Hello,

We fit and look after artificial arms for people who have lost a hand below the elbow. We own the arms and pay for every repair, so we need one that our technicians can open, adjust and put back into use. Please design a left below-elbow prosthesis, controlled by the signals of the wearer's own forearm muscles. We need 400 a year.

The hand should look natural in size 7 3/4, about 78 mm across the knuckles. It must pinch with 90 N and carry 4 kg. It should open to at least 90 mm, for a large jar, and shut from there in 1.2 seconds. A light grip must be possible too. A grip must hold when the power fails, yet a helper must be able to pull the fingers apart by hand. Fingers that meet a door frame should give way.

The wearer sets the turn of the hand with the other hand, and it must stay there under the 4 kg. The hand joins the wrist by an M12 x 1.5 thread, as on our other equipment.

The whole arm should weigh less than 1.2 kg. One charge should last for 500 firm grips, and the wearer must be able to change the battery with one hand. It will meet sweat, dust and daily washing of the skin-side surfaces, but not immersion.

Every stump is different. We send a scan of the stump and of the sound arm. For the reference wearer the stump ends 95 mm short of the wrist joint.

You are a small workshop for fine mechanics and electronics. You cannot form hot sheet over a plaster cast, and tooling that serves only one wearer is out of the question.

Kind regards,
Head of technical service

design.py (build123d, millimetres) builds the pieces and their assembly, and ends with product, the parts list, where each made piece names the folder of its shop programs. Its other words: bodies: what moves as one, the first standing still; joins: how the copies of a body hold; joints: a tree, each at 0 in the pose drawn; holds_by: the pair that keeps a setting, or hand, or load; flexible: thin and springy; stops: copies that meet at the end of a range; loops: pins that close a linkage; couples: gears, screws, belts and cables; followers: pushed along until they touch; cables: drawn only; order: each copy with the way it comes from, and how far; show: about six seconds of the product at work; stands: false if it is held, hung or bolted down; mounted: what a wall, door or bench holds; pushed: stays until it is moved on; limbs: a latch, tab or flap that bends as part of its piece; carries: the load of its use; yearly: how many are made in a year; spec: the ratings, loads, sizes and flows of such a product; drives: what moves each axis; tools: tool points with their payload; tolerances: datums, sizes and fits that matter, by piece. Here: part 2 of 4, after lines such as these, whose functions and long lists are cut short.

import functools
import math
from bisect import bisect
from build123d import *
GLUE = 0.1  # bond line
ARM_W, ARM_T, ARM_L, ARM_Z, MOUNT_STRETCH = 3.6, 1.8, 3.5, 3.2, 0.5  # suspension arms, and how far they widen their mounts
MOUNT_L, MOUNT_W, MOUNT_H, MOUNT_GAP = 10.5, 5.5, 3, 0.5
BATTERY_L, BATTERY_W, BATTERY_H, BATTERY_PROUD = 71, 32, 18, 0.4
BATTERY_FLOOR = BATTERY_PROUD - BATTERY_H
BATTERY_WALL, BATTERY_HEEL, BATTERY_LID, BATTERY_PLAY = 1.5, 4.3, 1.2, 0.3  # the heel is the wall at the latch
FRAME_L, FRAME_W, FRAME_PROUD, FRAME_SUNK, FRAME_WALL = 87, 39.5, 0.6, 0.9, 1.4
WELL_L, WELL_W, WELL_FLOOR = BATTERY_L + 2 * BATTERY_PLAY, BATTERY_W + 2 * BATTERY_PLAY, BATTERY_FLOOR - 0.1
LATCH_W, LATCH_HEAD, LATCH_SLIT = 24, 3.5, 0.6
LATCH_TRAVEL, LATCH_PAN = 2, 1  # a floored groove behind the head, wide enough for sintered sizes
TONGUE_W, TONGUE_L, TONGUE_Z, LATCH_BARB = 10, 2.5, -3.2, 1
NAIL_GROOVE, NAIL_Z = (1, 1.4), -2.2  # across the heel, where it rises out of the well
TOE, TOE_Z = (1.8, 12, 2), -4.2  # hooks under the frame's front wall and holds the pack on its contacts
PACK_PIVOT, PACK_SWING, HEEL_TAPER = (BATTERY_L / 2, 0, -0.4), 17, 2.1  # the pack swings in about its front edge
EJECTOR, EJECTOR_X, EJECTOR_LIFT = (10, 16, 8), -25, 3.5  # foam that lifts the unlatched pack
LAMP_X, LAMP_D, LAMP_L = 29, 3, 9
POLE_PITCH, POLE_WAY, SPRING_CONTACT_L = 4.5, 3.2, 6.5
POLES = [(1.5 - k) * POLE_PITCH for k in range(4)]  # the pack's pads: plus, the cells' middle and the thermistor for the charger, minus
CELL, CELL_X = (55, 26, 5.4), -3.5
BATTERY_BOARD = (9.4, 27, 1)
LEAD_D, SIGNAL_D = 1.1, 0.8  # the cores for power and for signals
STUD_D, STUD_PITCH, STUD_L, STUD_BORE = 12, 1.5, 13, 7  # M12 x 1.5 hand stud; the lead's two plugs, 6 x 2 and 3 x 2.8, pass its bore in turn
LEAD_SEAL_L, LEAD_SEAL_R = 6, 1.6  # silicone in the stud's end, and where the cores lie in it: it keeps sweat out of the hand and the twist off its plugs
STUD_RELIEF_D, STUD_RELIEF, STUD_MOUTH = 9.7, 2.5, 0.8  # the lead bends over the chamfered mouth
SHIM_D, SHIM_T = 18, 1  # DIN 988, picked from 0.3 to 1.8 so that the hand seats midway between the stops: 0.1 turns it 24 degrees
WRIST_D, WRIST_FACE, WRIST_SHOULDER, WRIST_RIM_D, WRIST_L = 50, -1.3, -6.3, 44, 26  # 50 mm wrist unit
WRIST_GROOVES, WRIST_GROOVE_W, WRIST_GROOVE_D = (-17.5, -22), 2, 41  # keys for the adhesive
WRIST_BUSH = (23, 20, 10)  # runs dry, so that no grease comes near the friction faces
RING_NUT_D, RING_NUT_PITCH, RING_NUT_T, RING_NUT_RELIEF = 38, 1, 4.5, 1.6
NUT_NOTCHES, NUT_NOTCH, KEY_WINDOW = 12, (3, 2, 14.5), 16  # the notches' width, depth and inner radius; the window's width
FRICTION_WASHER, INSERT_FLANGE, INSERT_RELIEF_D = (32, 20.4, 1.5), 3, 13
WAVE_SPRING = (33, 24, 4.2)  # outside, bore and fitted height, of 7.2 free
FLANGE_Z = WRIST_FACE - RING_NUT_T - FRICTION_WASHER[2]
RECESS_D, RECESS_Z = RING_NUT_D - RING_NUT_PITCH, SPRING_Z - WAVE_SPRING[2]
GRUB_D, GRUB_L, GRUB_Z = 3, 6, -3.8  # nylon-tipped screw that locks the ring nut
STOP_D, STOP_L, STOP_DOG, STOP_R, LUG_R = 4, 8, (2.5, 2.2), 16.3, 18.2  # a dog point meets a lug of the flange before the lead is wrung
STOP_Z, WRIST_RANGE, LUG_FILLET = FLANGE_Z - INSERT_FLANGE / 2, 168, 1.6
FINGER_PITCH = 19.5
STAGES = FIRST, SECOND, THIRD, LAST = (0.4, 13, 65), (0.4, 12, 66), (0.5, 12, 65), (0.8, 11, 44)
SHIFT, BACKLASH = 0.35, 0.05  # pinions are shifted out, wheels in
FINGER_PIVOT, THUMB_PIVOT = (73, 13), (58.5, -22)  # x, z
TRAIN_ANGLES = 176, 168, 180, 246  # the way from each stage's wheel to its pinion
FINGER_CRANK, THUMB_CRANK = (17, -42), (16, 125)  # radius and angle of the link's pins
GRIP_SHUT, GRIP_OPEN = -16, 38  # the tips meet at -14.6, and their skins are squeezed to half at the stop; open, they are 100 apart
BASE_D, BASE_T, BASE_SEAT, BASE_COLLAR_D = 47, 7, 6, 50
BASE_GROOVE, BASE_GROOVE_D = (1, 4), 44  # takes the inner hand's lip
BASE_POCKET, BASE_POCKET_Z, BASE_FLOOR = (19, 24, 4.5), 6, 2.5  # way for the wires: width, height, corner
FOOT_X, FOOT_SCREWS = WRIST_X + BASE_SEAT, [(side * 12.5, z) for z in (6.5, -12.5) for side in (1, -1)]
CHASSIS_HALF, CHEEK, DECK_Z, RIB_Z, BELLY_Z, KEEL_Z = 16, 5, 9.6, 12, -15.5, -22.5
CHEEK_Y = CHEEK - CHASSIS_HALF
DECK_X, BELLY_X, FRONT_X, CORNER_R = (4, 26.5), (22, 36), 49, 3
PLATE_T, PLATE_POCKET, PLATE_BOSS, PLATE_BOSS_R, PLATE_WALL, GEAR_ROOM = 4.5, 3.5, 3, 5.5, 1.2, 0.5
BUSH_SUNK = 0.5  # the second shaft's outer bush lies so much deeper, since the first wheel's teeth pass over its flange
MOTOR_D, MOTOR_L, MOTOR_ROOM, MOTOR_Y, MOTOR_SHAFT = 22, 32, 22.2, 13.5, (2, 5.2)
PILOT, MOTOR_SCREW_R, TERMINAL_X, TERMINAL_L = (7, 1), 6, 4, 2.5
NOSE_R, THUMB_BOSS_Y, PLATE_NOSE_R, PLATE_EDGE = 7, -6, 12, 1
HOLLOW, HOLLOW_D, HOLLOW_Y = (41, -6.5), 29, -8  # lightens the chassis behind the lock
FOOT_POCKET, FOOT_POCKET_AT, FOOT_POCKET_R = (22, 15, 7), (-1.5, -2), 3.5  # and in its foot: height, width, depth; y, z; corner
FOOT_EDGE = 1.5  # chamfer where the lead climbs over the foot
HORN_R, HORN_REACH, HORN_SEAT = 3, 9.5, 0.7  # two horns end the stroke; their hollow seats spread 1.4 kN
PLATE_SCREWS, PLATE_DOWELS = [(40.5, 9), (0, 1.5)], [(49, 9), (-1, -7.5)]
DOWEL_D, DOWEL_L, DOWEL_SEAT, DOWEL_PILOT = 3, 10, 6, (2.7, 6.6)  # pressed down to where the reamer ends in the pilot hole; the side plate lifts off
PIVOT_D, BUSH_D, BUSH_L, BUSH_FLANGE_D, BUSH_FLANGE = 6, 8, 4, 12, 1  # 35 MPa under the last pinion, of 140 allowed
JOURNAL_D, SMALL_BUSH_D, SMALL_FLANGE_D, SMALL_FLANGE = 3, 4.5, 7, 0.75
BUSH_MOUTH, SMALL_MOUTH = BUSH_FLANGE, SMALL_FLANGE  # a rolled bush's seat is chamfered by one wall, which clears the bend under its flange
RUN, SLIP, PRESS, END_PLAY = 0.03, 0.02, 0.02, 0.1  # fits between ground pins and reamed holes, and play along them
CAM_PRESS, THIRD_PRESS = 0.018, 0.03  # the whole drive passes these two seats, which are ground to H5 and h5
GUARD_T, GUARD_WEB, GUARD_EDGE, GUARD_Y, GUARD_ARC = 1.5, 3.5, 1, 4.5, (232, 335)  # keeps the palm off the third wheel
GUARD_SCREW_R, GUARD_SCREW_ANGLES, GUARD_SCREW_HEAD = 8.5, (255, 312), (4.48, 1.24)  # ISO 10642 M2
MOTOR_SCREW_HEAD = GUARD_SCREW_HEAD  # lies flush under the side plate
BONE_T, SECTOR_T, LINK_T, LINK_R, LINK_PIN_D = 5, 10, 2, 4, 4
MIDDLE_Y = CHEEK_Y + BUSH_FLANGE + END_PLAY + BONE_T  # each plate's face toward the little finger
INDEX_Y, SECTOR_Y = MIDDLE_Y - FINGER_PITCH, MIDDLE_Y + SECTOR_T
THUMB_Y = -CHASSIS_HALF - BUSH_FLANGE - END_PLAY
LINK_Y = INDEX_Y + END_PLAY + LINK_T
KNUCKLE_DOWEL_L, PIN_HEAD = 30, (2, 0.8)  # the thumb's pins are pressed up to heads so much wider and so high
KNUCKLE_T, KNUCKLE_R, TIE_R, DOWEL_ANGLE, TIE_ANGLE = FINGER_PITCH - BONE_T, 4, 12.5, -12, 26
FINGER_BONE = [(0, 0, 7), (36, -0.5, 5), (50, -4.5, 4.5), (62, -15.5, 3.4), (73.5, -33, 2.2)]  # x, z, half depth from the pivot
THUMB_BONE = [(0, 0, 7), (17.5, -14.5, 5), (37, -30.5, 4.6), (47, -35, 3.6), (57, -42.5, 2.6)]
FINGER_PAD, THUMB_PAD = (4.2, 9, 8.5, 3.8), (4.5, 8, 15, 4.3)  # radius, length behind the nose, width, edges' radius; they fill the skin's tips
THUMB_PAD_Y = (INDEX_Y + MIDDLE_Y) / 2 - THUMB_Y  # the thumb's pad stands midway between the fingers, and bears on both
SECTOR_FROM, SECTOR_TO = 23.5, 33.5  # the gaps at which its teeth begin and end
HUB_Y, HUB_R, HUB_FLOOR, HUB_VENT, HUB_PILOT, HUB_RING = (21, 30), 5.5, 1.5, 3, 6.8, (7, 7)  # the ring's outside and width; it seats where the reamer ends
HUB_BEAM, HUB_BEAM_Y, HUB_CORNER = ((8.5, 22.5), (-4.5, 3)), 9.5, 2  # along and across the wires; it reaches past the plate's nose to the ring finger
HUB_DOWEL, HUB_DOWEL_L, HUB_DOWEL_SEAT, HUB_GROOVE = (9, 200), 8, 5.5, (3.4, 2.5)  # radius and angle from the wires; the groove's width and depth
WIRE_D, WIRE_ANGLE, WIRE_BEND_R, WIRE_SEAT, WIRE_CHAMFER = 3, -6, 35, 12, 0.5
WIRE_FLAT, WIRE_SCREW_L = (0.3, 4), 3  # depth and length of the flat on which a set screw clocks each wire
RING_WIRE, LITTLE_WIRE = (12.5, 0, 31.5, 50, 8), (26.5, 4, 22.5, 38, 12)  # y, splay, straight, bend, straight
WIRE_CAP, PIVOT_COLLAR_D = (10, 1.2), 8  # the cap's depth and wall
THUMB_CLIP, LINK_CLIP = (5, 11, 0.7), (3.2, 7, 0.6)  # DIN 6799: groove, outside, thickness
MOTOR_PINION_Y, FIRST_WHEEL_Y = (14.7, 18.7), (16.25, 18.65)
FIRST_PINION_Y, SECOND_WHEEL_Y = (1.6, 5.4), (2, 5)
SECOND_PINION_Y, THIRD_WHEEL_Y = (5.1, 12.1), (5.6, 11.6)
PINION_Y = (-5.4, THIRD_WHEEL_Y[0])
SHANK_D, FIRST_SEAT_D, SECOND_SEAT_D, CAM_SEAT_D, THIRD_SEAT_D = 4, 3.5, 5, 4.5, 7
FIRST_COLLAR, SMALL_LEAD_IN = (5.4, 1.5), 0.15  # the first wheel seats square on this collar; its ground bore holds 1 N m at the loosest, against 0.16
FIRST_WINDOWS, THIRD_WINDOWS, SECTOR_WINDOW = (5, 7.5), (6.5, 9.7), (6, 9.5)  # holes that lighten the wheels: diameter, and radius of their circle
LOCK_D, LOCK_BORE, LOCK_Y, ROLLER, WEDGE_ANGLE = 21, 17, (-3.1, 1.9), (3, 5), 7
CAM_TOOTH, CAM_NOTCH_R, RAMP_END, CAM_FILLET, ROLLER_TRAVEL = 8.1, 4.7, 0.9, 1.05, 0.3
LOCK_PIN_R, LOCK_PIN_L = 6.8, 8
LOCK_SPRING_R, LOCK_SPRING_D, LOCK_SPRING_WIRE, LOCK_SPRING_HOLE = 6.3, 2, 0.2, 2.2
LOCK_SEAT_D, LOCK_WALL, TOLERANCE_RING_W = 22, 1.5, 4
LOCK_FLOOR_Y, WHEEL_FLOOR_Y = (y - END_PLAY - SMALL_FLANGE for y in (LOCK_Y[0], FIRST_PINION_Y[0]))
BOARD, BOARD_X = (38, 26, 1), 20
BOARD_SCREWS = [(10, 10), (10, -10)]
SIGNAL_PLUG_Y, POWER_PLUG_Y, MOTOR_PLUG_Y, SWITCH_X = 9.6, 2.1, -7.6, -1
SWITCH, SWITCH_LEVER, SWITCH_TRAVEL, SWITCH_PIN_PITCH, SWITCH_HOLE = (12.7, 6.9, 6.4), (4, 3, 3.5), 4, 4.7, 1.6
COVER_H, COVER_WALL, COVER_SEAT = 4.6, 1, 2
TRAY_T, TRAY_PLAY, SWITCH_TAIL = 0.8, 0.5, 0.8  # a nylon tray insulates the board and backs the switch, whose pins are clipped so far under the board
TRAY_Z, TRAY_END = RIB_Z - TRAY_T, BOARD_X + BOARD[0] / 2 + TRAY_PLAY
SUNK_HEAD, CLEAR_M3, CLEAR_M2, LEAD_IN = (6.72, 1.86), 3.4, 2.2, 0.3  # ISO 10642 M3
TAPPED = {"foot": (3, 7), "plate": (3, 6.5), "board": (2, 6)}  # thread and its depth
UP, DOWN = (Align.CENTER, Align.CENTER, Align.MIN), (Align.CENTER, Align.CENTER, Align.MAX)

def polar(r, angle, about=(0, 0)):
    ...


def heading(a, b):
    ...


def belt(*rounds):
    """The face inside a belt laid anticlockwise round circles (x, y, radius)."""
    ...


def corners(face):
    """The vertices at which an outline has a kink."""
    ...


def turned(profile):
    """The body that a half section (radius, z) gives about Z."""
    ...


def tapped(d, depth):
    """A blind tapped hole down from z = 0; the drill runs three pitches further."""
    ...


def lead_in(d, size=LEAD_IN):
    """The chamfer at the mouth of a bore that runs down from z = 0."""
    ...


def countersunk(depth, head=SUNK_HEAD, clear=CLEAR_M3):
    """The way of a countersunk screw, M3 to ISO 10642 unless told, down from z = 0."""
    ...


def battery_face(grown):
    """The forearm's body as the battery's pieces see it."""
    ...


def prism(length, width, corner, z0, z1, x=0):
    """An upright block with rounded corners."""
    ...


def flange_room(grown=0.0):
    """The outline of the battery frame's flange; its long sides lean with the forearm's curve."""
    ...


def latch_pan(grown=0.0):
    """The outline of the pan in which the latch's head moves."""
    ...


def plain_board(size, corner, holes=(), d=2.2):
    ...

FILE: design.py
def make_electrode_mount():
    with BuildPart() as mount:
        with BuildSketch():
            RectangleRounded(MOUNT_H, MOUNT_W, 0.4)
        extrude(amount=MOUNT_L)
        with BuildSketch():
            SlotOverall(ARM_W - MOUNT_STRETCH, ARM_T - MOUNT_STRETCH / 2, rotation=90)
        extrude(amount=ARM_L - MOUNT_GAP, mode=Mode.SUBTRACT)
    return mount.part


# ================================================================ battery: Z points out of the forearm
TONGUE_TIP = TONGUE_L - WELL_L / 2
EJECTOR_SEAT = BATTERY_FLOOR + EJECTOR_LIFT - EJECTOR[2]


def pack_room(wall, z0, z1, grown=0.0):
    """The room inside the pack, from its heel to walls of that thickness."""
    return prism(BATTERY_L - BATTERY_HEEL - wall + 2 * grown, BATTERY_W - 2 * wall + 2 * grown, 0.5, z0, z1, (BATTERY_HEEL - wall) / 2)


@functools.cache
def make_battery_frame():
    rear, wall, slot = -WELL_L / 2, FRAME_WALL, LATCH_W + 2 * LATCH_SLIT
    with BuildPart() as frame:
        add(flange_room() - battery_face(-FRAME_SUNK))
        add(latch_pan() - battery_face(-2 - LATCH_PAN))
        add(prism(WELL_L + 2 * wall, WELL_W + 2 * wall, 1.6, WELL_FLOOR - wall, 5))
        add(prism(EJECTOR[0] + 3, EJECTOR[1] + 3, 1.5, EJECTOR_SEAT - wall, WELL_FLOOR, EJECTOR_X))
        add(prism(WELL_L, WELL_W, 0.6, WELL_FLOOR, 6), mode=Mode.SUBTRACT)
        add(prism(EJECTOR[0] + 0.6, EJECTOR[1] + 0.6, 0.3, EJECTOR_SEAT, 0, EJECTOR_X), mode=Mode.SUBTRACT)
        # The latch is a strip of the rear wall, slit free, with a ribbed head and a tongue over the pack's ledge: 6 N draws it back.
        with Locations((rear - (LATCH_HEAD + LATCH_TRAVEL + wall) / 2, 0, 0)):
            groove = Box(LATCH_HEAD + LATCH_TRAVEL - wall, slot, 14, mode=Mode.PRIVATE)
        add(groove - battery_face(-2), mode=Mode.SUBTRACT)
        with Locations((rear - wall - LATCH_TRAVEL / 2, 0, 0)):
            Box(LATCH_TRAVEL, slot, 14, mode=Mode.SUBTRACT)
        with Locations((rear - wall / 2, 0, WELL_FLOOR)), GridLocations(0, LATCH_W + LATCH_SLIT, 1, 2):
            Box(wall + 1, LATCH_SLIT, 30, align=UP, mode=Mode.SUBTRACT)
        with Locations((rear - LATCH_HEAD / 2, 0, 0)):
            head = Box(LATCH_HEAD, LATCH_W, 10, mode=Mode.PRIVATE)
        add(head - battery_face(-1.4))
        with BuildSketch(Plane.XZ):  # the tongue's top is its lead-in
            Polygon((rear, TONGUE_Z), (TONGUE_TIP, TONGUE_Z), (TONGUE_TIP, TONGUE_Z + 0.5), (rear, TONGUE_Z + 4), align=None)
        extrude(amount=TONGUE_W / 2, both=True)
        add(battery_face(FRAME_PROUD), mode=Mode.INTERSECT)
        with Locations((rear - LATCH_HEAD / 2, 0, -5)), GridLocations(1.4, 0, 2, 1):
            ribs = Box(0.6, LATCH_W - 2, 10, align=UP, mode=Mode.PRIVATE)
        add(ribs - battery_face(FRAME_PROUD - 0.5), mode=Mode.SUBTRACT)
        with Locations((-rear, 0, TOE_Z + 0.1)):  # the toe's slot
            Box(4 * wall, TOE[1] + 1, TOE[2] + 1, align=DOWN, mode=Mode.SUBTRACT)
        with Locations((LAMP_X, 0, WELL_FLOOR)):  # seats of the two spring contacts
            Box(5, 2 * POLES[0] + 5, 3.2, align=DOWN)
            with GridLocations(0, 2 * POLES[0], 1, 2):
                Cylinder(1 + GLUE, 8, mode=Mode.SUBTRACT)
    return frame.part


@functools.cache
def make_battery_case():
    rear, floor, ledge, notch = -BATTERY_L / 2, BATTERY_FLOOR, TONGUE_TIP - LATCH_BARB, TONGUE_TIP + 2 * BATTERY_PLAY
    with BuildPart() as case:
        add(prism(BATTERY_L, BATTERY_W, 0.8, floor, 5))
        chamfer(case.edges().group_by(Axis.Z)[0], 0.3)
        add(battery_face(BATTERY_PROUD), mode=Mode.INTERSECT)
        with Locations((-rear, 0, TOE_Z)):
            Box(2 * TOE[0], *TOE[1:], align=DOWN)
        with BuildPart(mode=Mode.SUBTRACT):
            add(pack_room(BATTERY_WALL, floor - 1, 5) & battery_face(BATTERY_PROUD - BATTERY_WALL))
            add(pack_room(1, floor - 1, floor + BATTERY_LID))  # rebate for the lid
            with Locations((LAMP_X, 0, -5)):
                Cylinder(LAMP_D / 2 + 1.2, 10, align=UP, mode=Mode.SUBTRACT)
        with BuildSketch(Plane.XZ):  # the heel tapers, to swing clear of the well
            Polygon((rear, -5), (rear, floor), (rear + HEEL_TAPER, floor), align=None)
        extrude(amount=BATTERY_W, both=True, mode=Mode.SUBTRACT)
        with BuildSketch(Plane.XZ):  # the tongue rides up a channel, and drops in over the ledge
            Polygon((rear, floor), (ledge + HEEL_TAPER, floor), (ledge, TONGUE_Z - 1.5), (ledge, TONGUE_Z - 0.1), (notch, TONGUE_Z - 0.1), (notch, 3), (rear, 3), align=None)
        extrude(amount=TONGUE_W / 2 + 2 * BATTERY_PLAY, both=True, mode=Mode.SUBTRACT)
        with Locations((rear, 0, NAIL_Z)):
            Box(2 * NAIL_GROOVE[0], BATTERY_W - 12, NAIL_GROOVE[1], mode=Mode.SUBTRACT)
        with Locations(*((-rear, y, floor) for y in POLES)):  # the contacts' channels run out through the nose
            Box(4 * BATTERY_WALL, POLE_WAY, BATTERY_LID, align=UP, mode=Mode.SUBTRACT)
        with Locations((LAMP_X, 0, 0)):
            Cylinder(LAMP_D / 2 + GLUE, 14, mode=Mode.SUBTRACT)
    return case.part


def make_battery_lid():
    with BuildPart() as lid:
        add(pack_room(1, 0, BATTERY_LID, -2 * GLUE))
        with BuildSketch(), Locations(*((BATTERY_L / 2, y) for y in POLES)):  # the contacts wipe along these as the pack swings
            SlotCenterToCenter(BATTERY_L - 2 * LAMP_X, POLE_WAY)
        extrude(amount=BATTERY_LID, mode=Mode.SUBTRACT)
    return lid.part


def make_ejector_pad():  # drawn as the pack presses it
    with BuildPart() as foam:
        Box(*EJECTOR[:2], EJECTOR[2] - EJECTOR_LIFT + 1, align=UP)
    return foam.part


def make_battery_board():
    return plain_board(BATTERY_BOARD, 0.5)


def make_cell():
    with BuildPart() as cell:
        Box(*CELL, align=UP)
        fillet(cell.edges().filter_by(Axis.X), 1.5)
    return cell.part


def make_light_pipe():
    with BuildPart() as pipe:
        Cylinder(LAMP_D / 2, LAMP_L, align=DOWN)
        chamfer(pipe.edges().filter_by(GeomType.CIRCLE), 0.3)
    return pipe.part


def make_spring_contact():  # drawn pressed in by 0.8
    with BuildPart() as pin:
        add(turned([(0, -SPRING_CONTACT_L), (0.4, -SPRING_CONTACT_L), (0.4, -4.6), (1, -4.6), (1, -0.6), (0.6, -0.6), (0.6, -0.25), (0.35, 0), (0, 0)]))
    return pin.part


# ================================================================ wrist and base: Z points to the fingertips
THREAD_END = WRIST_FACE - RING_NUT_T - 0.5
WRIST_BODY = [(WRIST_BUSH[0] / 2 + 0.5, -WRIST_L), (WRIST_RIM_D / 2 - 0.5, -WRIST_L), (WRIST_RIM_D / 2, 0.5 - WRIST_L), (WRIST_RIM_D / 2, WRIST_SHOULDER),
              (WRIST_D / 2, WRIST_SHOULDER), (WRIST_D / 2, WRIST_FACE - 0.5), (WRIST_D / 2 - 0.5, WRIST_FACE), (RING_NUT_D / 2 + 0.2, WRIST_FACE),
              (RING_NUT_D / 2, WRIST_FACE - 0.2), (RING_NUT_D / 2, THREAD_END - RING_NUT_RELIEF), (RECESS_D / 2, THREAD_END - RING_NUT_RELIEF), (RECESS_D / 2, RECESS_Z),
              (WRIST_BUSH[0] / 2, RECESS_Z), (WRIST_BUSH[0] / 2, 0.5 - WRIST_L)]


def make_wrist_body():
    with BuildPart() as body:
        add(turned(WRIST_BODY))
        with BuildSketch(Plane.XZ):
            with Locations(*((WRIST_GROOVE_D / 2, z) for z in WRIST_GROOVES)):
                Rectangle(WRIST_RIM_D, WRIST_GROOVE_W, align=(Align.MIN, Align.CENTER))
            with Locations((0, THREAD_END)):  # the thread's relief
                Rectangle(RING_NUT_D / 2 + 0.1, RING_NUT_RELIEF, align=(Align.MIN, Align.MAX))
        revolve(axis=Axis.Z, mode=Mode.SUBTRACT)
        for d, z, lean in ((STOP_D, STOP_Z, -90), (GRUB_D, GRUB_Z, 90)):  # M4 and M3
            with Locations((0, 0, z)):
                Cylinder(d / 2, WRIST_D, rotation=(0, lean, 0), align=UP, mode=Mode.SUBTRACT)
        with Locations((0, WRIST_D / 2, WRIST_FACE)):  # the window for the ring nut's key
            Box(KEY_WINDOW, WRIST_D / 2, NUT_NOTCH[1], align=DOWN, mode=Mode.SUBTRACT)
    return body.part


INSERT_D = WRIST_BUSH[1] - 2 * RUN


def flange_outline():
    """The insert's flange with its lug on +X, whose flanks lie along the stop screw's dog at the ends of the turn."""
    slant = 180 - WRIST_RANGE
    flank = [polar(STOP_DOG[0] / 2, slant - 90, polar(r, slant)) for r in (STOP_R - 3, LUG_R + 1)]
    with BuildSketch(mode=Mode.PRIVATE) as flange:
        Polygon(*((x, -y) for x, y in flank), *flank[::-1], align=None)
        Circle(LUG_R, mode=Mode.INTERSECT)
        Circle(STOP_R - LUG_FILLET)
        fillet([v for v in flange.vertices() if v.X > 0 and math.hypot(v.X, v.Y) < STOP_R], LUG_FILLET)
    return flange.face()


def make_wrist_insert():
    r, face, relief = INSERT_D / 2, -SHIM_T, INSERT_RELIEF_D / 2
    with BuildPart() as insert:
        with BuildSketch(Plane.XY.offset(FLANGE_Z)):
            add(flange_outline())
            Circle(r - 1, mode=Mode.SUBTRACT)
        extrude(amount=-INSERT_FLANGE)
        add(turned([(relief, -STUD_L - 1), (relief, 1 - WRIST_L), (relief + 1, -WRIST_L), (r - 0.5, -WRIST_L), (r, 0.5 - WRIST_L), (r, face - 0.4), (r - 0.4, face),
                    (STUD_D / 2 + 0.5, face), (STUD_D / 2, face - 0.5), (STUD_D / 2, -STUD_L - 1)]))
    return insert.part


def make_ring_nut():  # z = 0 is its front
    r, bore = RING_NUT_D / 2, FRICTION_WASHER[1] / 2
    with BuildPart() as nut:
        add(turned([(bore, -RING_NUT_T), (r - 0.6, -RING_NUT_T), (r, 0.6 - RING_NUT_T), (r, -0.6), (r - 0.6, 0), (bore, 0)]))
        with BuildSketch(), PolarLocations(r, NUT_NOTCHES, 180 / NUT_NOTCHES):
            SlotOverall(2 * (r - NUT_NOTCH[2]), NUT_NOTCH[0])
        extrude(amount=-NUT_NOTCH[1], mode=Mode.SUBTRACT)
    return nut.part


def set_screw(d, length, tip, key):  # z = 0 is the end of its tip: diameter and length
    r = d / 2
    with BuildPart() as bolt:
        add(turned([(0, 0), (tip[0] / 2, 0), (tip[0] / 2, tip[1]), (r - 0.4, tip[1]), (r, tip[1] + 0.4), (r, length - 0.4), (r - 0.4, length), (0, length)]))
        with BuildSketch(Plane.XY.offset(length)):
            RegularPolygon(key / 2, 6, major_radius=False)
        extrude(amount=-key, mode=Mode.SUBTRACT)
    return bolt.part


def make_wrist_spring():
    return washer(*WAVE_SPRING)


def washer(outside, bore, thickness):
    with BuildPart() as ring:
        Cylinder(outside / 2, thickness, align=UP)
        Hole(bore / 2)
    return ring.part


def make_friction_washer():
    return washer(*FRICTION_WASHER)


def make_wrist_shim():
    return washer(SHIM_D, STUD_D + 0.1, SHIM_T)


LEAD_CORES = [(SIGNAL_D, "white", 45), (SIGNAL_D, "yellow", -45), (LEAD_D, "black", 135), (LEAD_D, "red", -135)]  # and their angles in the stud


def make_lead_seal():  # z = 0 is the stud's end
    with BuildPart() as seal:
        with BuildSketch():
            Circle(STUD_BORE / 2)
            for d, _, angle in LEAD_CORES:
                with Locations(polar(LEAD_SEAL_R, angle + 90)):
                    Circle(d / 2, mode=Mode.SUBTRACT)
        extrude(amount=LEAD_SEAL_L)
    return seal.part


def make_base_plate():  # its X is the hand's -Z
    stud, rim = STUD_D / 2, BASE_D / 2
    with BuildPart() as base:
        add(turned([(STUD_BORE / 2, -STUD_L), (stud - 1, -STUD_L), (stud, 1 - STUD_L), (stud, -STUD_RELIEF), (STUD_RELIEF_D / 2, -STUD_RELIEF), (STUD_RELIEF_D / 2, 0),
                    (BASE_COLLAR_D / 2, 0), (BASE_COLLAR_D / 2, BASE_GROOVE[0]), (BASE_GROOVE_D / 2, BASE_GROOVE[0]), (BASE_GROOVE_D / 2, BASE_GROOVE[1]),
                    (rim, BASE_GROOVE[1]), (rim, BASE_T - 1), (rim - 1, BASE_T), (STUD_BORE / 2, BASE_T)]))
        with Locations((0, 0, BASE_SEAT)):  # the channel that keys the chassis
            Box(BASE_COLLAR_D, 2 * CHASSIS_HALF + 0.1, BASE_T, align=UP, mode=Mode.SUBTRACT)
        add(prism(BASE_POCKET[1], BASE_POCKET[0], BASE_POCKET[2], BASE_FLOOR, BASE_T, -BASE_POCKET_Z), mode=Mode.SUBTRACT)
        add(Pos(0, 0, BASE_FLOOR) * lead_in(STUD_BORE, STUD_MOUTH), mode=Mode.SUBTRACT)
        with Locations(*(Pos(-z, y, 0) * Rot(180, 0, 0) for y, z in FOOT_SCREWS)):
            add(countersunk(BASE_T), mode=Mode.SUBTRACT)
    return base.part


# ================================================================ hand mechanism: flat pieces lie in XY, their Z toward the thumb side
def side(at, y):
    """A place in the hand at x, z and y, its Z toward the thumb side."""
    return Pos(at[0], y, at[1]) * Rot(90, 0, 0)


def across(at, y):
    """The same, its Z toward the little finger."""
    return Pos(at[0], y, at[1]) * Rot(-90, 0, 0)


def along(x, y=0, z=0):
    """A place whose Z points to the fingertips."""
    return Pos(x, y, z) * Rot(0, 90, 0)


FINGER_PIN, THUMB_PIN = polar(*FINGER_CRANK, FINGER_PIVOT), polar(*THUMB_CRANK, THUMB_PIVOT)
LINK_L = math.dist(FINGER_PIN, THUMB_PIN)
DOWEL_AT, TIE_AT = polar(TIE_R, DOWEL_ANGLE), polar(TIE_R, TIE_ANGLE)
HORN_SPAN = KNUCKLE_R + HORN_R - HORN_SEAT
HORN_STOPS = TIE_ANGLE + GRIP_OPEN + 0.3, DOWEL_ANGLE + GRIP_SHUT - 0.3
HORNS = [polar(HORN_REACH, stop + sense * math.degrees(math.acos((TIE_R**2 + HORN_REACH**2 - HORN_SPAN**2) / (2 * TIE_R * HORN_REACH))), FINGER_PIVOT)
         for stop, sense in zip(HORN_STOPS, (1, -1))]


def pinion_axis(k, wheel):
    """Where the pinion of stage k stands, from its wheel's axis."""
    module, pinion, teeth = STAGES[k]
    return polar(module * (pinion + teeth) / 2, TRAIN_ANGLES[k], wheel)


def pinion_tips(stage):
    return stage[0] * (stage[1] / 2 + 1 + SHIFT)


def wheel_tips(stage):
    return stage[0] * (stage[2] / 2 + 1 - SHIFT)


CROSS_SHAFT = pinion_axis(3, FINGER_PIVOT)
SECOND_AXIS = pinion_axis(2, CROSS_SHAFT)
FIRST_AXIS = pinion_axis(1, SECOND_AXIS)
MOTOR_AXIS = pinion_axis(0, FIRST_AXIS)
MOTOR_SCREWS = [(MOTOR_AXIS[0], MOTOR_AXIS[1] + k * MOTOR_SCREW_R) for k in (1, -1)]
FIRST_ROOM, SECOND_ROOM, THIRD_ROOM = (wheel_tips(stage) + GEAR_ROOM for stage in STAGES[:3])
SHAFT_WAY = SMALL_FLANGE_D + 0.2
GUARD_SCREWS = [polar(GUARD_SCREW_R, angle) for angle in GUARD_SCREW_ANGLES]

def chassis_body():
    """The chassis as seen from the side, before its deck and holes."""
    chin, brow, lock = (FRONT_X, KEEL_Z + CORNER_R, CORNER_R), (FRONT_X, RIB_Z - CORNER_R, CORNER_R), (*SECOND_AXIS, LOCK_SEAT_D / 2 + LOCK_WALL)
    with BuildPart(mode=Mode.PRIVATE) as body:
        with BuildSketch(Plane.XZ.offset(CHASSIS_HALF)) as trunk:  # the trunk round motor and lock
            Polygon((FOOT_X, BELLY_Z), (BELLY_X[0], BELLY_Z), (BELLY_X[1], KEEL_Z), (FRONT_X, KEEL_Z), (FRONT_X, RIB_Z), (FOOT_X, RIB_Z), align=None)
            fillet([v for v in trunk.vertices() if round(v.X, 3) in BELLY_X], 10)
            add(belt(chin, lock, brow, lock))
        extrude(amount=-2 * CHASSIS_HALF)
        with BuildSketch(Plane.XZ.offset(-CHASSIS_HALF)):  # room for the second and third wheels
            for at, r in ((SECOND_AXIS, SECOND_ROOM), (CROSS_SHAFT, THIRD_ROOM)):
                with Locations(at):
                    Circle(r)
        extrude(amount=CHASSIS_HALF - WHEEL_FLOOR_Y, mode=Mode.SUBTRACT)
        with BuildSketch(Plane.XZ.offset(CHASSIS_HALF)) as cheek:  # the cheek that carries the three slow shafts
            add(belt(lock, (*THUMB_PIVOT, NOSE_R), (*FINGER_PIVOT, NOSE_R), brow))
            add(belt((*HORNS[0], HORN_R), brow, (*FINGER_PIVOT, HORN_R)))
            add(belt((*HORNS[1], HORN_R), (*FINGER_PIVOT, HORN_R), (*CROSS_SHAFT, HORN_R)))
            fillet(corners(cheek.face()), 2.2)
            with Locations(*(polar(TIE_R, stop, FINGER_PIVOT) for stop in HORN_STOPS)):
                Circle(KNUCKLE_R, mode=Mode.SUBTRACT)
        extrude(amount=-CHEEK)
        with BuildSketch(Plane.XZ.offset(CHASSIS_HALF)):  # the long seat of the thumb's pin
            add(belt(lock, (*THUMB_PIVOT, NOSE_R)))
            with Locations(CROSS_SHAFT):
                Circle(BUSH_FLANGE_D / 2 + GEAR_ROOM, mode=Mode.SUBTRACT)
        extrude(amount=-CHASSIS_HALF - THUMB_BOSS_Y)
    return body.part


@functools.cache
def make_chassis():
    with BuildPart() as chassis:
        add(chassis_body())
        for (start, end), z in (((FOOT_X, TRAY_END), TRAY_Z), (DECK_X, DECK_Z)):  # the seat of the board's tray, and the deck that keys it
            with Locations(((start + end) / 2, 0, z)):
                Box(end - start, 2 * CHASSIS_HALF, RIB_Z, align=UP, mode=Mode.SUBTRACT)
        chamfer(chassis.edges().filter_by(Axis.Y).group_by(Axis.X)[0].sort_by(Axis.Z)[-1], FOOT_EDGE)
        add(along(FOOT_X, *FOOT_POCKET_AT) * prism(*FOOT_POCKET[:2], FOOT_POCKET_R, 0, FOOT_POCKET[2]), mode=Mode.SUBTRACT)
        for at, y, d, align in ((HOLLOW, HOLLOW_Y, HOLLOW_D, DOWN), (MOTOR_AXIS, MOTOR_Y, MOTOR_ROOM, DOWN), (MOTOR_AXIS, MOTOR_Y, PILOT[0] + SLIP, UP), (FIRST_AXIS, WHEEL_FLOOR_Y, SHAFT_WAY, UP),
                                (SECOND_AXIS, LOCK_FLOOR_Y, LOCK_SEAT_D, UP), *((at, -CHASSIS_HALF, SMALL_BUSH_D, UP) for at in (FIRST_AXIS, SECOND_AXIS)),
                                *((at, -CHASSIS_HALF, BUSH_D, UP) for at in (FINGER_PIVOT, THUMB_PIVOT, CROSS_SHAFT)),
                                *((at, CHASSIS_HALF - depth, d, UP) for at in PLATE_DOWELS for d, depth in (DOWEL_PILOT, (DOWEL_D - PRESS, DOWEL_SEAT)))):
            with Locations(across(at, y)):
                Cylinder(d / 2, 2 * CHASSIS_HALF, align=align, mode=Mode.SUBTRACT)
        for at in (across(CROSS_SHAFT, CHEEK_Y), across(FINGER_PIVOT, CHEEK_Y), across(THUMB_PIVOT, THUMB_BOSS_Y), side(THUMB_PIVOT, -CHASSIS_HALF)):
            add(at * lead_in(BUSH_D, BUSH_MOUTH), mode=Mode.SUBTRACT)
        for at in (across(FIRST_AXIS, WHEEL_FLOOR_Y), across(SECOND_AXIS, LOCK_FLOOR_Y)):
            add(at * lead_in(SMALL_BUSH_D, SMALL_MOUTH), mode=Mode.SUBTRACT)
        for at, d in ((side(MOTOR_AXIS, -CHASSIS_HALF), MOTOR_ROOM), (across(SECOND_AXIS, WHEEL_FLOOR_Y), LOCK_SEAT_D),
                      *((across(at, CHASSIS_HALF), DOWEL_D - PRESS) for at in PLATE_DOWELS)):
            add(at * lead_in(d), mode=Mode.SUBTRACT)
        with Locations(*(across(at, CHASSIS_HALF) for at in MOTOR_SCREWS)):
            add(countersunk(CHASSIS_HALF - MOTOR_Y, MOTOR_SCREW_HEAD, CLEAR_M2), mode=Mode.SUBTRACT)
        for kind, places in (("plate", [across(at, CHASSIS_HALF) for at in PLATE_SCREWS]), ("foot", [Pos(FOOT_X, y, z) * Rot(0, -90, 0) for y, z in FOOT_SCREWS]),
                             ("board", [Pos(BOARD_X + x, y, TRAY_Z) for x, y in BOARD_SCREWS])):
            with Locations(*places):
                add(tapped(*TAPPED[kind]), mode=Mode.SUBTRACT)
    return chassis.part


def plate_outline():
    return belt((*PLATE_DOWELS[1], 3.5), (*FIRST_AXIS, FIRST_ROOM + PLATE_WALL), (*SECOND_AXIS, SECOND_ROOM + PLATE_WALL), (*CROSS_SHAFT, PLATE_NOSE_R), (*FINGER_PIVOT, NOSE_R), (*PLATE_SCREWS[1], 4.6))


def plate_pocket():
    """The room for the first pair of gears, and for the top of the second shaft."""
    with BuildSketch(mode=Mode.PRIVATE) as pocket:
        add(belt((*MOTOR_AXIS, 4), (*FIRST_AXIS, FIRST_ROOM), (*SECOND_AXIS, 4), (*FIRST_AXIS, FIRST_ROOM)))
    return pocket.face()


def plate_boss():
    return belt((*FIRST_AXIS, PLATE_BOSS_R), (*SECOND_AXIS, PLATE_BOSS_R))


def hub_groove():
    """The way of the finger hub's dowel over the grip's whole range."""
    r, start = HUB_DOWEL[0], WIRE_ANGLE + HUB_DOWEL[1] + GRIP_SHUT
    with BuildSketch(mode=Mode.PRIVATE) as groove:
        SlotArc(Edge.make_three_point_arc(*(polar(r, start + (GRIP_OPEN - GRIP_SHUT) * k / 2, FINGER_PIVOT) for k in range(3))), HUB_GROOVE[0])
    return groove.face()


PLATE_FLOOR = PLATE_T - PLATE_POCKET
PLATE_GUARD_SCREWS = [polar(GUARD_SCREW_R, angle, CROSS_SHAFT) for angle in GUARD_SCREW_ANGLES]


def make_side_plate():  # z = 0 is its outer face
    with BuildPart() as plate:
        extrude(plate_outline(), PLATE_T, dir=(0, 0, 1))
        chamfer(plate.edges().group_by(Axis.Z)[0], PLATE_EDGE)
        extrude(plate_boss(), PLATE_BOSS, dir=(0, 0, -1))
        extrude(Pos(0, 0, PLATE_FLOOR) * plate_pocket(), PLATE_POCKET, dir=(0, 0, 1), mode=Mode.SUBTRACT)
        extrude(hub_groove(), HUB_GROOVE[1], dir=(0, 0, 1), mode=Mode.SUBTRACT)
        with Locations((*SECOND_AXIS, PLATE_FLOOR)):
            Cylinder(SHAFT_WAY / 2, BUSH_SUNK, align=DOWN, mode=Mode.SUBTRACT)
        for places, d, mouth, z in (((FINGER_PIVOT, CROSS_SHAFT), BUSH_D, BUSH_MOUTH, PLATE_T), (PLATE_DOWELS, DOWEL_D + SLIP, LEAD_IN, PLATE_T),
                                    ([FIRST_AXIS], SMALL_BUSH_D, SMALL_MOUTH, PLATE_FLOOR), ([SECOND_AXIS], SMALL_BUSH_D, SMALL_MOUTH, PLATE_FLOOR - BUSH_SUNK)):
            with Locations(*((*at, z) for at in places)):
                Hole(d / 2)
                add(lead_in(d, mouth), mode=Mode.SUBTRACT)
        with Locations(*(Pos(*at) * Rot(180, 0, 0) for at in PLATE_SCREWS)):
            add(countersunk(PLATE_T), mode=Mode.SUBTRACT)
        with Locations(*(Pos(*at) * Rot(180, 0, 0) for at in PLATE_GUARD_SCREWS)):
            add(countersunk(PLATE_T, GUARD_SCREW_HEAD, CLEAR_M2), mode=Mode.SUBTRACT)
    return plate.part


def guard_face(inner):
    """The guard's arc, from that radius out."""
    with BuildSketch(mode=Mode.PRIVATE) as arc:
        Circle(THIRD_ROOM + GUARD_T)
        Circle(inner, mode=Mode.SUBTRACT)
        Polygon((0, 0), *(polar(3 * THIRD_ROOM, angle) for angle in GUARD_ARC), align=None, mode=Mode.INTERSECT)
    return arc.face()


GUARD_H, GUARD_BORE_R = CHASSIS_HALF - GUARD_Y, BUSH_FLANGE_D / 2 + 0.1


def make_wheel_guard():  # z = 0 is screwed to the side plate, where it fits round the bush's flange
    with BuildPart() as guard:
        extrude(guard_face(GUARD_BORE_R), GUARD_WEB, dir=(0, 0, 1))
        extrude(guard_face(THIRD_ROOM), GUARD_H, dir=(0, 0, 1))
        chamfer(guard.edges().group_by(Axis.Z)[0].sort_by(SortBy.LENGTH)[-1], GUARD_EDGE)
        with Locations(*((*at, GUARD_WEB) for at in GUARD_SCREWS)):
            Hole(1)  # M2
    return guard.part


def bores(holes, thickness, lead=LEAD_IN):
    """Through holes (place, diameter) in a flat piece, with a lead-in on both faces."""
    return [Pos(*at) * turned([(0, 0), (d / 2 + lead, 0), (d / 2, lead), (d / 2, thickness - lead), (d / 2 + lead, thickness), (0, thickness)]) for at, d in holes]


FINGER_HOLES = [((0, 0), PIVOT_D), (polar(*FINGER_CRANK), LINK_PIN_D), (DOWEL_AT, LINK_PIN_D + SLIP)]
THUMB_HOLES = [((0, 0), PIVOT_D), (polar(*THUMB_CRANK), LINK_PIN_D)]
LINK_HOLES = [((x, 0), LINK_PIN_D) for x in (0, LINK_L)]


def make_finger():
    pin = polar(*FINGER_CRANK)
    with BuildPart() as finger:
        with BuildSketch() as outline:
            add([belt(a, b) for a, b in zip(FINGER_BONE, FINGER_BONE[1:])])
            add(belt(FINGER_BONE[0], (*pin, LINK_R), (*polar(TIE_R + 3, 0), KNUCKLE_R), (*TIE_AT, KNUCKLE_R + 0.5)))
            fillet(corners(outline.face()), 4)
        extrude(amount=BONE_T)
        add(bores(FINGER_HOLES, BONE_T), mode=Mode.SUBTRACT)
        with Locations((*TIE_AT, BONE_T)):
            add(countersunk(BONE_T), mode=Mode.SUBTRACT)
    return finger.part


def make_thumb():
    pin = polar(*THUMB_CRANK)
    with BuildPart() as thumb:
        with BuildSketch() as outline:
            bone = [(*pin, LINK_R + 0.5), *THUMB_BONE]
            add([belt(a, b) for a, b in zip(bone, bone[1:])])
            fillet(corners(outline.face()), 4)
        extrude(amount=BONE_T)
        add(bores(THUMB_HOLES, BONE_T), mode=Mode.SUBTRACT)
    return thumb.part


def tip_of(bone):
    """Where a pad sits on its bone: Z runs out through the tip."""
    return Pos(*bone[-1][:2], BONE_T / 2) * Rot(0, 0, heading(bone[-2], bone[-1])) * Rot(0, 90, 0)


def pad(bone, r, length, width, edge, aside=0, play=0):
    """A round-nosed block on a bone's tip; its middle lies aside of the bone's."""
    with BuildPart() as cap:
        with BuildSketch(Plane.YZ.offset(aside)):
            Circle(r)
            Rectangle(2 * r, length, align=(Align.CENTER, Align.MAX))
        extrude(amount=width / 2, both=True)
        fillet([e for e in cap.edges() if abs(abs(e.center().X - aside) - width / 2) < 1e-3 and e.center().Z > 0.1 - length], edge)
        with BuildSketch(Plane.YZ):
            add(belt((0, -math.dist(bone[-2][:2], bone[-1][:2]), bone[-2][2] + play), (0, 0, bone[-1][2] + play)))
        extrude(amount=BONE_T / 2 + play, both=True, mode=Mode.SUBTRACT)
    return cap.part


def make_finger_pad():
    return pad(FINGER_BONE, *FINGER_PAD)


def make_thumb_pad():
    return pad(THUMB_BONE, *THUMB_PAD, THUMB_PAD_Y, GLUE)


def make_knuckle_block():
    with BuildPart() as block:
        with BuildSketch():
            add(belt((*DOWEL_AT, KNUCKLE_R), (*TIE_AT, KNUCKLE_R)))
            with Locations(TIE_AT):
                Circle(CLEAR_M3 / 2, mode=Mode.SUBTRACT)
        extrude(amount=KNUCKLE_T)
        add(bores([(DOWEL_AT, LINK_PIN_D + SLIP)], KNUCKLE_T), mode=Mode.SUBTRACT)
    return block.part


def spur(module, teeth, shift):
    """The face of an involute gear of 20 degrees, a tooth on +X."""
    pressure = math.radians(20)
    base, tip = module * teeth / 2 * math.cos(pressure), module * (teeth / 2 + 1 + shift)
    root = tip - 2.25 * module
    def half(r):
        roll = math.acos(base / max(r, base))
        return math.degrees((math.pi / 2 + 2 * shift * math.tan(pressure) - BACKLASH / module) / teeth + math.tan(pressure) - pressure - math.tan(roll) + roll)
    radii, edges = (max(root, base), (max(root, base) + tip) / 2, tip), []
    for a in (360 * k / teeth for k in range(teeth)):
        edges += [Edge.make_three_point_arc(*(polar(r, a + way * half(r)) for r in radii)) for way in (-1, 1)]
        edges.append(Edge.make_three_point_arc(*(polar(tip, a + way * half(tip)) for way in (-1, 0, 1))))
        edges.append(Edge.make_three_point_arc(*(polar(root, b) for b in (a + half(root), a + 180 / teeth, a + 360 / teeth - half(root)))))
        if root < base:
            edges += [Edge.make_line(polar(root, a + way * half(root)), polar(base, a + way * half(root))) for way in (-1, 1)]
    return Face(Wire.combine(edges)[0])


def pinion_face(stage):
    return spur(stage[0], stage[1], SHIFT)


def wheel_face(stage):
    return spur(stage[0], stage[2], -SHIFT)


def sector_blank():
    """The sector's outline before its teeth are cut."""
    tip, ends = wheel_tips(LAST), [360 * k / LAST[2] for k in (SECTOR_FROM, SECTOR_TO)]
    with BuildSketch(mode=Mode.PRIVATE) as blank:
        with BuildLine():
            ThreePointArc(*(polar(tip, a) for a in (ends[0], sum(ends) / 2, ends[1])))
            Polyline(polar(tip, ends[1]), (0, 0), polar(tip, ends[0]))
        make_face()
        add(belt((0, 0, NOSE_R), (*polar(TIE_R, ends[0] + 10), 3), (*polar(TIE_R, ends[1] - 10), 3), (*DOWEL_AT, 3.5), (*TIE_AT, 3.5)))
        fillet([v for v in corners(blank.face()) if math.hypot(v.X, v.Y) < tip - 0.1], 1.6)
    return blank.face()


KNUCKLE_DOWEL_SEAT = KNUCKLE_DOWEL_L - FINGER_PITCH - BONE_T
SECTOR_WINDOW_AT = polar(SECTOR_WINDOW[1], 180 * (SECTOR_FROM + SECTOR_TO) / LAST[2])


def make_sector():
    with BuildPart() as sector:
        with BuildSketch():
            add(sector_blank())
            add(wheel_face(LAST), mode=Mode.INTERSECT)
            with Locations(TIE_AT):
                Circle(1.5, mode=Mode.SUBTRACT)  # M3
            with Locations(SECTOR_WINDOW_AT):
                Circle(SECTOR_WINDOW[0] / 2, mode=Mode.SUBTRACT)
        extrude(amount=SECTOR_T)
        add(bores([((0, 0), PIVOT_D)], SECTOR_T), mode=Mode.SUBTRACT)
        with Locations((*DOWEL_AT, SECTOR_T)):  # blind: the dowel is pressed to its bottom
            Hole((LINK_PIN_D - PRESS) / 2, KNUCKLE_DOWEL_SEAT)
            add(lead_in(LINK_PIN_D - PRESS), mode=Mode.SUBTRACT)
    return sector.part


def make_link():
    with BuildPart() as link:
        with BuildSketch():
            add(belt((0, 0, LINK_R), (LINK_L, 0, LINK_R)))
        extrude(amount=LINK_T)
        add(bores(LINK_HOLES, LINK_T), mode=Mode.SUBTRACT)
    return link.part


def stepped(*steps, lead=0.3):
    """A shaft's half section from (diameter, from, to), with a lead-in at each end."""
    points = [p for d, a, b in steps for p in ((d / 2, a), (d / 2, b))]
    (r0, z0), (r1, z1) = points[0], points[-1]
    return [(0, z0), (r0 - lead, z0), (r0, z0 + lead), *points[1:-1], (r1, z1 - lead), (r1 - lead, z1), (0, z1)]


# The pins' z is the hand's y: diameter, from, to.
COLLAR_END = CHASSIS_HALF - BUSH_FLANGE - END_PLAY
FINGER_PIVOT_PIN = [(PIVOT_D - RUN, INDEX_Y - BONE_T, MIDDLE_Y), (PIVOT_D + PRESS, MIDDLE_Y, SECTOR_Y), (PIVOT_COLLAR_D, SECTOR_Y, COLLAR_END), (PIVOT_D - RUN, COLLAR_END, HUB_Y[1] - HUB_FLOOR)]
THUMB_CLIP_Y = THUMB_BOSS_Y + BUSH_FLANGE + END_PLAY
THUMB_PIVOT_PIN = [(PIVOT_D + PIN_HEAD[0], THUMB_Y - BONE_T - PIN_HEAD[1], THUMB_Y - BONE_T), (PIVOT_D + PRESS, THUMB_Y - BONE_T, THUMB_Y), (PIVOT_D - RUN, THUMB_Y, THUMB_CLIP_Y + 2.2)]
FINGER_LINK_PIN = [(LINK_PIN_D - RUN, INDEX_Y - BONE_T, LINK_Y + END_PLAY), (6, LINK_Y + END_PLAY, MIDDLE_Y - BONE_T), (LINK_PIN_D + PRESS, MIDDLE_Y - BONE_T, MIDDLE_Y - 0.2)]
LINK_CLIP_Y = INDEX_Y - LINK_CLIP[2]
THUMB_LINK_PIN = [(LINK_PIN_D - RUN, LINK_CLIP_Y - 1.3, THUMB_Y - BONE_T), (LINK_PIN_D + PRESS, THUMB_Y - BONE_T, THUMB_Y), (LINK_PIN_D + PIN_HEAD[0], THUMB_Y, THUMB_Y + PIN_HEAD[1])]
SHOULDER_Y, JOURNAL_L = CHEEK_Y + BUSH_FLANGE + END_PLAY, BUSH_L + END_PLAY
FIRST_COLLAR_Y, SECOND_END_Y = FIRST_WHEEL_Y[0] - FIRST_COLLAR[1], FIRST_WHEEL_Y[1] + BUSH_SUNK
FIRST_SHAFT = [(JOURNAL_D - RUN, FIRST_PINION_Y[0] - JOURNAL_L, FIRST_PINION_Y[0]), (2 * pinion_tips(SECOND), *FIRST_PINION_Y),
               (SHANK_D, FIRST_PINION_Y[1], FIRST_COLLAR_Y), (FIRST_COLLAR[0], FIRST_COLLAR_Y, FIRST_WHEEL_Y[0]), (FIRST_SEAT_D + PRESS, *FIRST_WHEEL_Y),
               (JOURNAL_D - RUN, FIRST_WHEEL_Y[1], FIRST_WHEEL_Y[1] + JOURNAL_L)]
SECOND_SHAFT = [(JOURNAL_D - RUN, LOCK_Y[0] - JOURNAL_L, LOCK_Y[0]), (CAM_SEAT_D + CAM_PRESS, *LOCK_Y), (SECOND_SEAT_D - RUN, LOCK_Y[1], SECOND_PINION_Y[0]),
                (2 * pinion_tips(THIRD), *SECOND_PINION_Y), (SHANK_D, SECOND_PINION_Y[1], SECOND_END_Y), (JOURNAL_D - RUN, SECOND_END_Y, SECOND_END_Y + JOURNAL_L)]
PINION_SHAFT = [(PIVOT_D - RUN, SHOULDER_Y - JOURNAL_L, SHOULDER_Y), (THIRD_SEAT_D, SHOULDER_Y, PINION_Y[0]), (2 * pinion_tips(LAST), *PINION_Y),
                (THIRD_SEAT_D + THIRD_PRESS, *THIRD_WHEEL_Y), (THIRD_SEAT_D - 0.2, THIRD_WHEEL_Y[1], COLLAR_END), (PIVOT_D - RUN, COLLAR_END, COLLAR_END + JOURNAL_L)]


def make_finger_pivot_pin():
    with BuildPart() as pin:
        add(turned(stepped(*FINGER_PIVOT_PIN)))
    return pin.part


def grooved_pin(steps, clip, z):
    with BuildPart() as pin:
        add(turned(stepped(*steps)))
        add(Pos(0, 0, z) * washer(clip[1], clip[0], clip[2] + 0.05), mode=Mode.SUBTRACT)
    return pin.part


def make_thumb_pivot_pin():
    return grooved_pin(THUMB_PIVOT_PIN, THUMB_CLIP, THUMB_CLIP_Y)


def make_thumb_link_pin():
    return grooved_pin(THUMB_LINK_PIN, LINK_CLIP, LINK_CLIP_Y)


def make_finger_link_pin():
    with BuildPart() as pin:
        add(turned(stepped(*FINGER_LINK_PIN)))
    return pin.part


def toothed_shaft(steps, stage, span):
    with BuildPart() as shaft:
        add(turned(stepped(*steps)))
        with BuildSketch(Plane.XY.offset(span[0])):
            Circle(pinion_tips(stage) + 1)
            add(pinion_face(stage), mode=Mode.SUBTRACT)
        extrude(amount=span[1] - span[0], mode=Mode.SUBTRACT)
    return shaft.part


def make_first_shaft():
    return toothed_shaft(FIRST_SHAFT, SECOND, FIRST_PINION_Y)


def make_second_shaft():
    return toothed_shaft(SECOND_SHAFT, THIRD, SECOND_PINION_Y)


def make_pinion_shaft():
    return toothed_shaft(PINION_SHAFT, LAST, PINION_Y)


def window_places(windows):
    return [polar(windows[1], 60 * k) for k in range(6)]


def gear(face, span, holes, windows=None, lead=LEAD_IN):  # z = 0 is its side toward the thumb
    with BuildPart() as wheel:
        with BuildSketch():
            add(face)
            if windows:
                with Locations(*window_places(windows)):
                    Circle(windows[0] / 2, mode=Mode.SUBTRACT)
        extrude(amount=span[1] - span[0])
        add(bores(holes, span[1] - span[0], lead), mode=Mode.SUBTRACT)
    return wheel.part


LOCK_PINS = [polar(LOCK_PIN_R, 60 + 120 * k) for k in range(3)]


def make_motor_pinion():
    return gear(pinion_face(FIRST), MOTOR_PINION_Y, [((0, 0), MOTOR_SHAFT[0] + SLIP)])


def make_first_wheel():
    return gear(wheel_face(FIRST), FIRST_WHEEL_Y, [((0, 0), FIRST_SEAT_D)], FIRST_WINDOWS, SMALL_LEAD_IN)


def make_second_wheel():
    return gear(wheel_face(SECOND), SECOND_WHEEL_Y, [((0, 0), SECOND_SEAT_D), *((at, DOWEL_D) for at in LOCK_PINS)])


def make_third_wheel():
    return gear(wheel_face(THIRD), THIRD_WHEEL_Y, [((0, 0), THIRD_SEAT_D)], THIRD_WINDOWS)


ROLLER_R = (LOCK_BORE - ROLLER[0]) / 2
ROLLERS = [polar(ROLLER_R, 30 + 60 * k) for k in range(6)]
RAMP_ANGLE = 30 - WEDGE_ANGLE
RAMP_TOUCH = polar(-ROLLER[0] / 2, RAMP_ANGLE, ROLLERS[0])
LOCK_SPRING_L = 2 * ROLLERS[0][1] - ROLLER[0]
CAM_T, LOCK_RING_H = LOCK_Y[1] - LOCK_Y[0], LOCK_Y[1] - END_PLAY - LOCK_FLOOR_Y


def cam_outline():
    """Three teeth, a ramp on each side of them, and a notch for each of the wheel's pins."""
    flank = LOCK_SPRING_L / 2 - ROLLER_TRAVEL
    root = (RAMP_TOUCH[0] + (RAMP_TOUCH[1] - flank) * math.tan(math.radians(RAMP_ANGLE)), flank)
    half = [(CAM_TOOTH, flank), root, polar(RAMP_END, RAMP_ANGLE + 90, RAMP_TOUCH)]
    third = [*((x, -y) for x, y in half[::-1]), *half, polar(CAM_NOTCH_R, 60)]
    with BuildSketch(mode=Mode.PRIVATE) as cam:
        Polygon(*(Vector(p).rotate(Axis.Z, 120 * k) for k in range(3) for p in third), align=None)
        fillet([v for v in cam.vertices() if math.hypot(v.X, v.Y) < math.hypot(*root) + 0.01], CAM_FILLET)
    return cam.face()


def make_lock_cam():
    with BuildPart() as cam:
        extrude(cam_outline(), CAM_T, dir=(0, 0, 1))
        add(bores([((0, 0), CAM_SEAT_D)], CAM_T), mode=Mode.SUBTRACT)
        with Locations((0, 0, CAM_T / 2)), PolarLocations(LOCK_SPRING_R, 3):  # the springs' ways through the teeth
            Cylinder(LOCK_SPRING_HOLE / 2, 2 * LOCK_SPRING_L, rotation=(90, 0, 0), mode=Mode.SUBTRACT)
    return cam.part


LOCK_RING = [(SMALL_FLANGE_D / 2 + 0.5, 0), (LOCK_D / 2 - 0.5, 0), (LOCK_D / 2, 0.5), (LOCK_D / 2, LOCK_RING_H), (LOCK_BORE / 2 + LEAD_IN, LOCK_RING_H),
             (LOCK_BORE / 2, LOCK_RING_H - LEAD_IN), (LOCK_BORE / 2, SMALL_FLANGE), (SMALL_FLANGE_D / 2 + 0.5, SMALL_FLANGE)]


def make_lock_ring():  # a cup: its floor carries the rollers
    with BuildPart() as ring:
        add(turned(LOCK_RING))
    return ring.part


def make_lock_spring():
    return washer(LOCK_SPRING_D, LOCK_SPRING_D - 2 * LOCK_SPRING_WIRE, LOCK_SPRING_L)


HUB_T, HUB_H = HUB_Y[1] - HUB_Y[0], HUB_Y[1] - HUB_BEAM_Y
HUB_DOWEL_AT = polar(*HUB_DOWEL)
WIRE_SCREW = Pos(WIRE_SEAT / 2, WIRE_FLAT[0] - WIRE_D / 2, 0) * Rot(90, 0, 0)  # from a wire's root to its flat, Z toward the palm


def hub_beam():
    (back, front), (palm, top) = HUB_BEAM
    with BuildSketch(mode=Mode.PRIVATE) as beam, Locations(((back + front) / 2, (palm + top) / 2)):
        RectangleRounded(front - back, top - palm, HUB_CORNER)
    return beam.face()


def hub_outline():
    (back, _), (palm, top) = HUB_BEAM
    with BuildSketch(mode=Mode.PRIVATE) as outline:
        add(belt((0, 0, HUB_R), (*HUB_DOWEL_AT, DOWEL_D)))
        add(belt((0, 0, HUB_R), (back + 2 * HUB_CORNER, (palm + top) / 2, (top - palm) / 2 - 0.1)))
        add(hub_beam())
        fillet(corners(outline.face()), 4)
    return outline.face()


def wire_root(y, splay, *_):
    """Where a wire begins in the hub; X runs along it."""
    return Pos(HUB_BEAM[0][1] - WIRE_SEAT, 0, HUB_Y[1] - y) * Rot(0, splay, 0)


def make_finger_hub():  # z = 0 is its side toward the little finger; X runs along the wires
    with BuildPart() as hub:
        extrude(hub_outline(), HUB_T, dir=(0, 0, 1))
        extrude(hub_beam(), HUB_H, dir=(0, 0, 1))
        with Locations((0, 0, HUB_T)):  # the pivot pin ends on the floor, and is pushed out through it
            CounterBoreHole(HUB_VENT / 2, HUB_PILOT / 2, HUB_T - HUB_FLOOR)
            Hole(HUB_RING[0] / 2, HUB_RING[1])
            add(lead_in(HUB_RING[0]), mode=Mode.SUBTRACT)
        with Locations((*HUB_DOWEL_AT, HUB_T)):
            CounterBoreHole(DOWEL_PILOT[0] / 2, (DOWEL_D - PRESS) / 2, HUB_DOWEL_SEAT)
            add(lead_in(DOWEL_D - PRESS), mode=Mode.SUBTRACT)
        for wire in (RING_WIRE, LITTLE_WIRE):
            with Locations(wire_root(*wire)):
                Cylinder((WIRE_D + GLUE) / 2, 2 * WIRE_SEAT, rotation=(0, 90, 0), align=UP, mode=Mode.SUBTRACT)
            with Locations(wire_root(*wire) * Pos(WIRE_SEAT / 2, 0, 0)):
                Cylinder(1.5, WIRE_SEAT, rotation=(90, 0, 0), align=UP, mode=Mode.SUBTRACT)  # M3
    return hub.part


def finger_wire(first, bend, last):
    with BuildPart() as wire:
        with BuildLine() as path:
            root = Line((0, 0), (first, 0))
            knuckle = JernArc(root @ 1, (1, 0), WIRE_BEND_R, -bend)
            PolarLine(knuckle @ 1, last, -bend)
        with BuildSketch(Plane.YZ):
            Circle(WIRE_D / 2)
        sweep(path=path.line)
        chamfer([edge for end in wire.faces().filter_by(GeomType.PLANE) for edge in end.edges()], WIRE_CHAMFER)
        with Locations(WIRE_SCREW):
            Box(WIRE_FLAT[1], WIRE_D, WIRE_D, align=UP, mode=Mode.SUBTRACT)
    return wire.part


def wire_end(y, splay, first, bend, last):
    """Where a wire ends, as the hub sees it; Z runs on along it."""
    end = polar(last, -bend, polar(WIRE_BEND_R, 90 - bend, (first, -WIRE_BEND_R)))
    return wire_root(y, splay) * Pos(*end) * Rot(0, 0, -bend) * Rot(0, 90, 0)


def make_ring_finger_wire():
    return finger_wire(*RING_WIRE[2:])


def make_little_finger_wire():
    return finger_wire(*LITTLE_WIRE[2:])


def make_control_board():
    with BuildPart() as board:
        add(plain_board(BOARD, 1, BOARD_SCREWS))
        with Locations((SWITCH_X, 0, BOARD[2])), GridLocations(SWITCH_PIN_PITCH, 0, 3, 1):
            Hole(SWITCH_HOLE / 2)
    return board.part


def make_board_tray():  # z = 0 is the board's underside
    with BuildPart() as tray:
        add(prism(*BOARD[:2], 1, -TRAY_T, 0))
        add(prism(DECK_X[1] - DECK_X[0] - TRAY_PLAY, BOARD[1], 1, DECK_Z - RIB_Z, -TRAY_T, sum(DECK_X) / 2 - BOARD_X))
        with BuildSketch(), Locations((SWITCH_X, 0)):  # room for the switch's solder joints
            SlotCenterToCenter(2 * SWITCH_PIN_PITCH, SWITCH_HOLE + 2.4)
        extrude(amount=DECK_Z + TRAY_T - RIB_Z, mode=Mode.SUBTRACT)
        with Locations(*BOARD_SCREWS):
            Hole(1.3)
    return tray.part


def make_board_cover():  # z = 0 is the board's top
    length, width = BOARD[0] + 0.5, BOARD[1] + 0.5
    with BuildPart() as cover:
        add(prism(length + 2 * COVER_WALL, width + 2 * COVER_WALL, 2, 0.2 - BOARD[2], COVER_H))
        fillet(cover.edges().group_by(Axis.Z)[-1], 1.2)
        add(prism(length, width, 1, -BOARD[2], COVER_H - COVER_WALL), mode=Mode.SUBTRACT)
        with Locations((-length / 2, 0, -BOARD[2])):  # open to the plugs
            Box(6, width - 2, COVER_H, align=UP, mode=Mode.SUBTRACT)
        with Locations(*BOARD_SCREWS):
            Cylinder(3.4, COVER_H - 0.8, align=UP)
        with Locations(*((*at, COVER_H) for at in BOARD_SCREWS)):
            CounterBoreHole(1.2, 2.3, COVER_H - COVER_SEAT)
        add(prism(SWITCH[0] + 0.8, SWITCH[1] + 0.8, 0.4, 0, COVER_H, SWITCH_X), mode=Mode.SUBTRACT)
    return cover.part

# ================================================================ bought parts
def make_motor_stator():  # z = 0 is its front face
    r, way = MOTOR_D / 2, MOTOR_SHAFT[0] / 2 + RUN
    with BuildPart() as motor:
        add(turned([(way, PILOT[1]), (PILOT[0] / 2 - LEAD_IN, PILOT[1]), (PILOT[0] / 2, PILOT[1] - LEAD_IN), (PILOT[0] / 2, 0), (r - LEAD_IN, 0), (r, -LEAD_IN),
                    (r, 0.5 - MOTOR_L), (r - 0.5, -MOTOR_L), (0, -MOTOR_L), (0, 2 - MOTOR_L), (r - 1.5, 2 - MOTOR_L), (r - 1.5, -2),
                    (7.8, -2), (7.8, 6.5 - MOTOR_L), (way, 6.5 - MOTOR_L)]))  # can and core magnet
        with GridLocations(0, 2 * MOTOR_SCREW_R, 1, 2):
            Hole(1, 4.5)  # M2
        with Locations((0, 0, -MOTOR_L)), GridLocations(2 * TERMINAL_X, 0, 2, 1):
            Box(0.4, 1.6, TERMINAL_L, align=DOWN)
    return motor.part
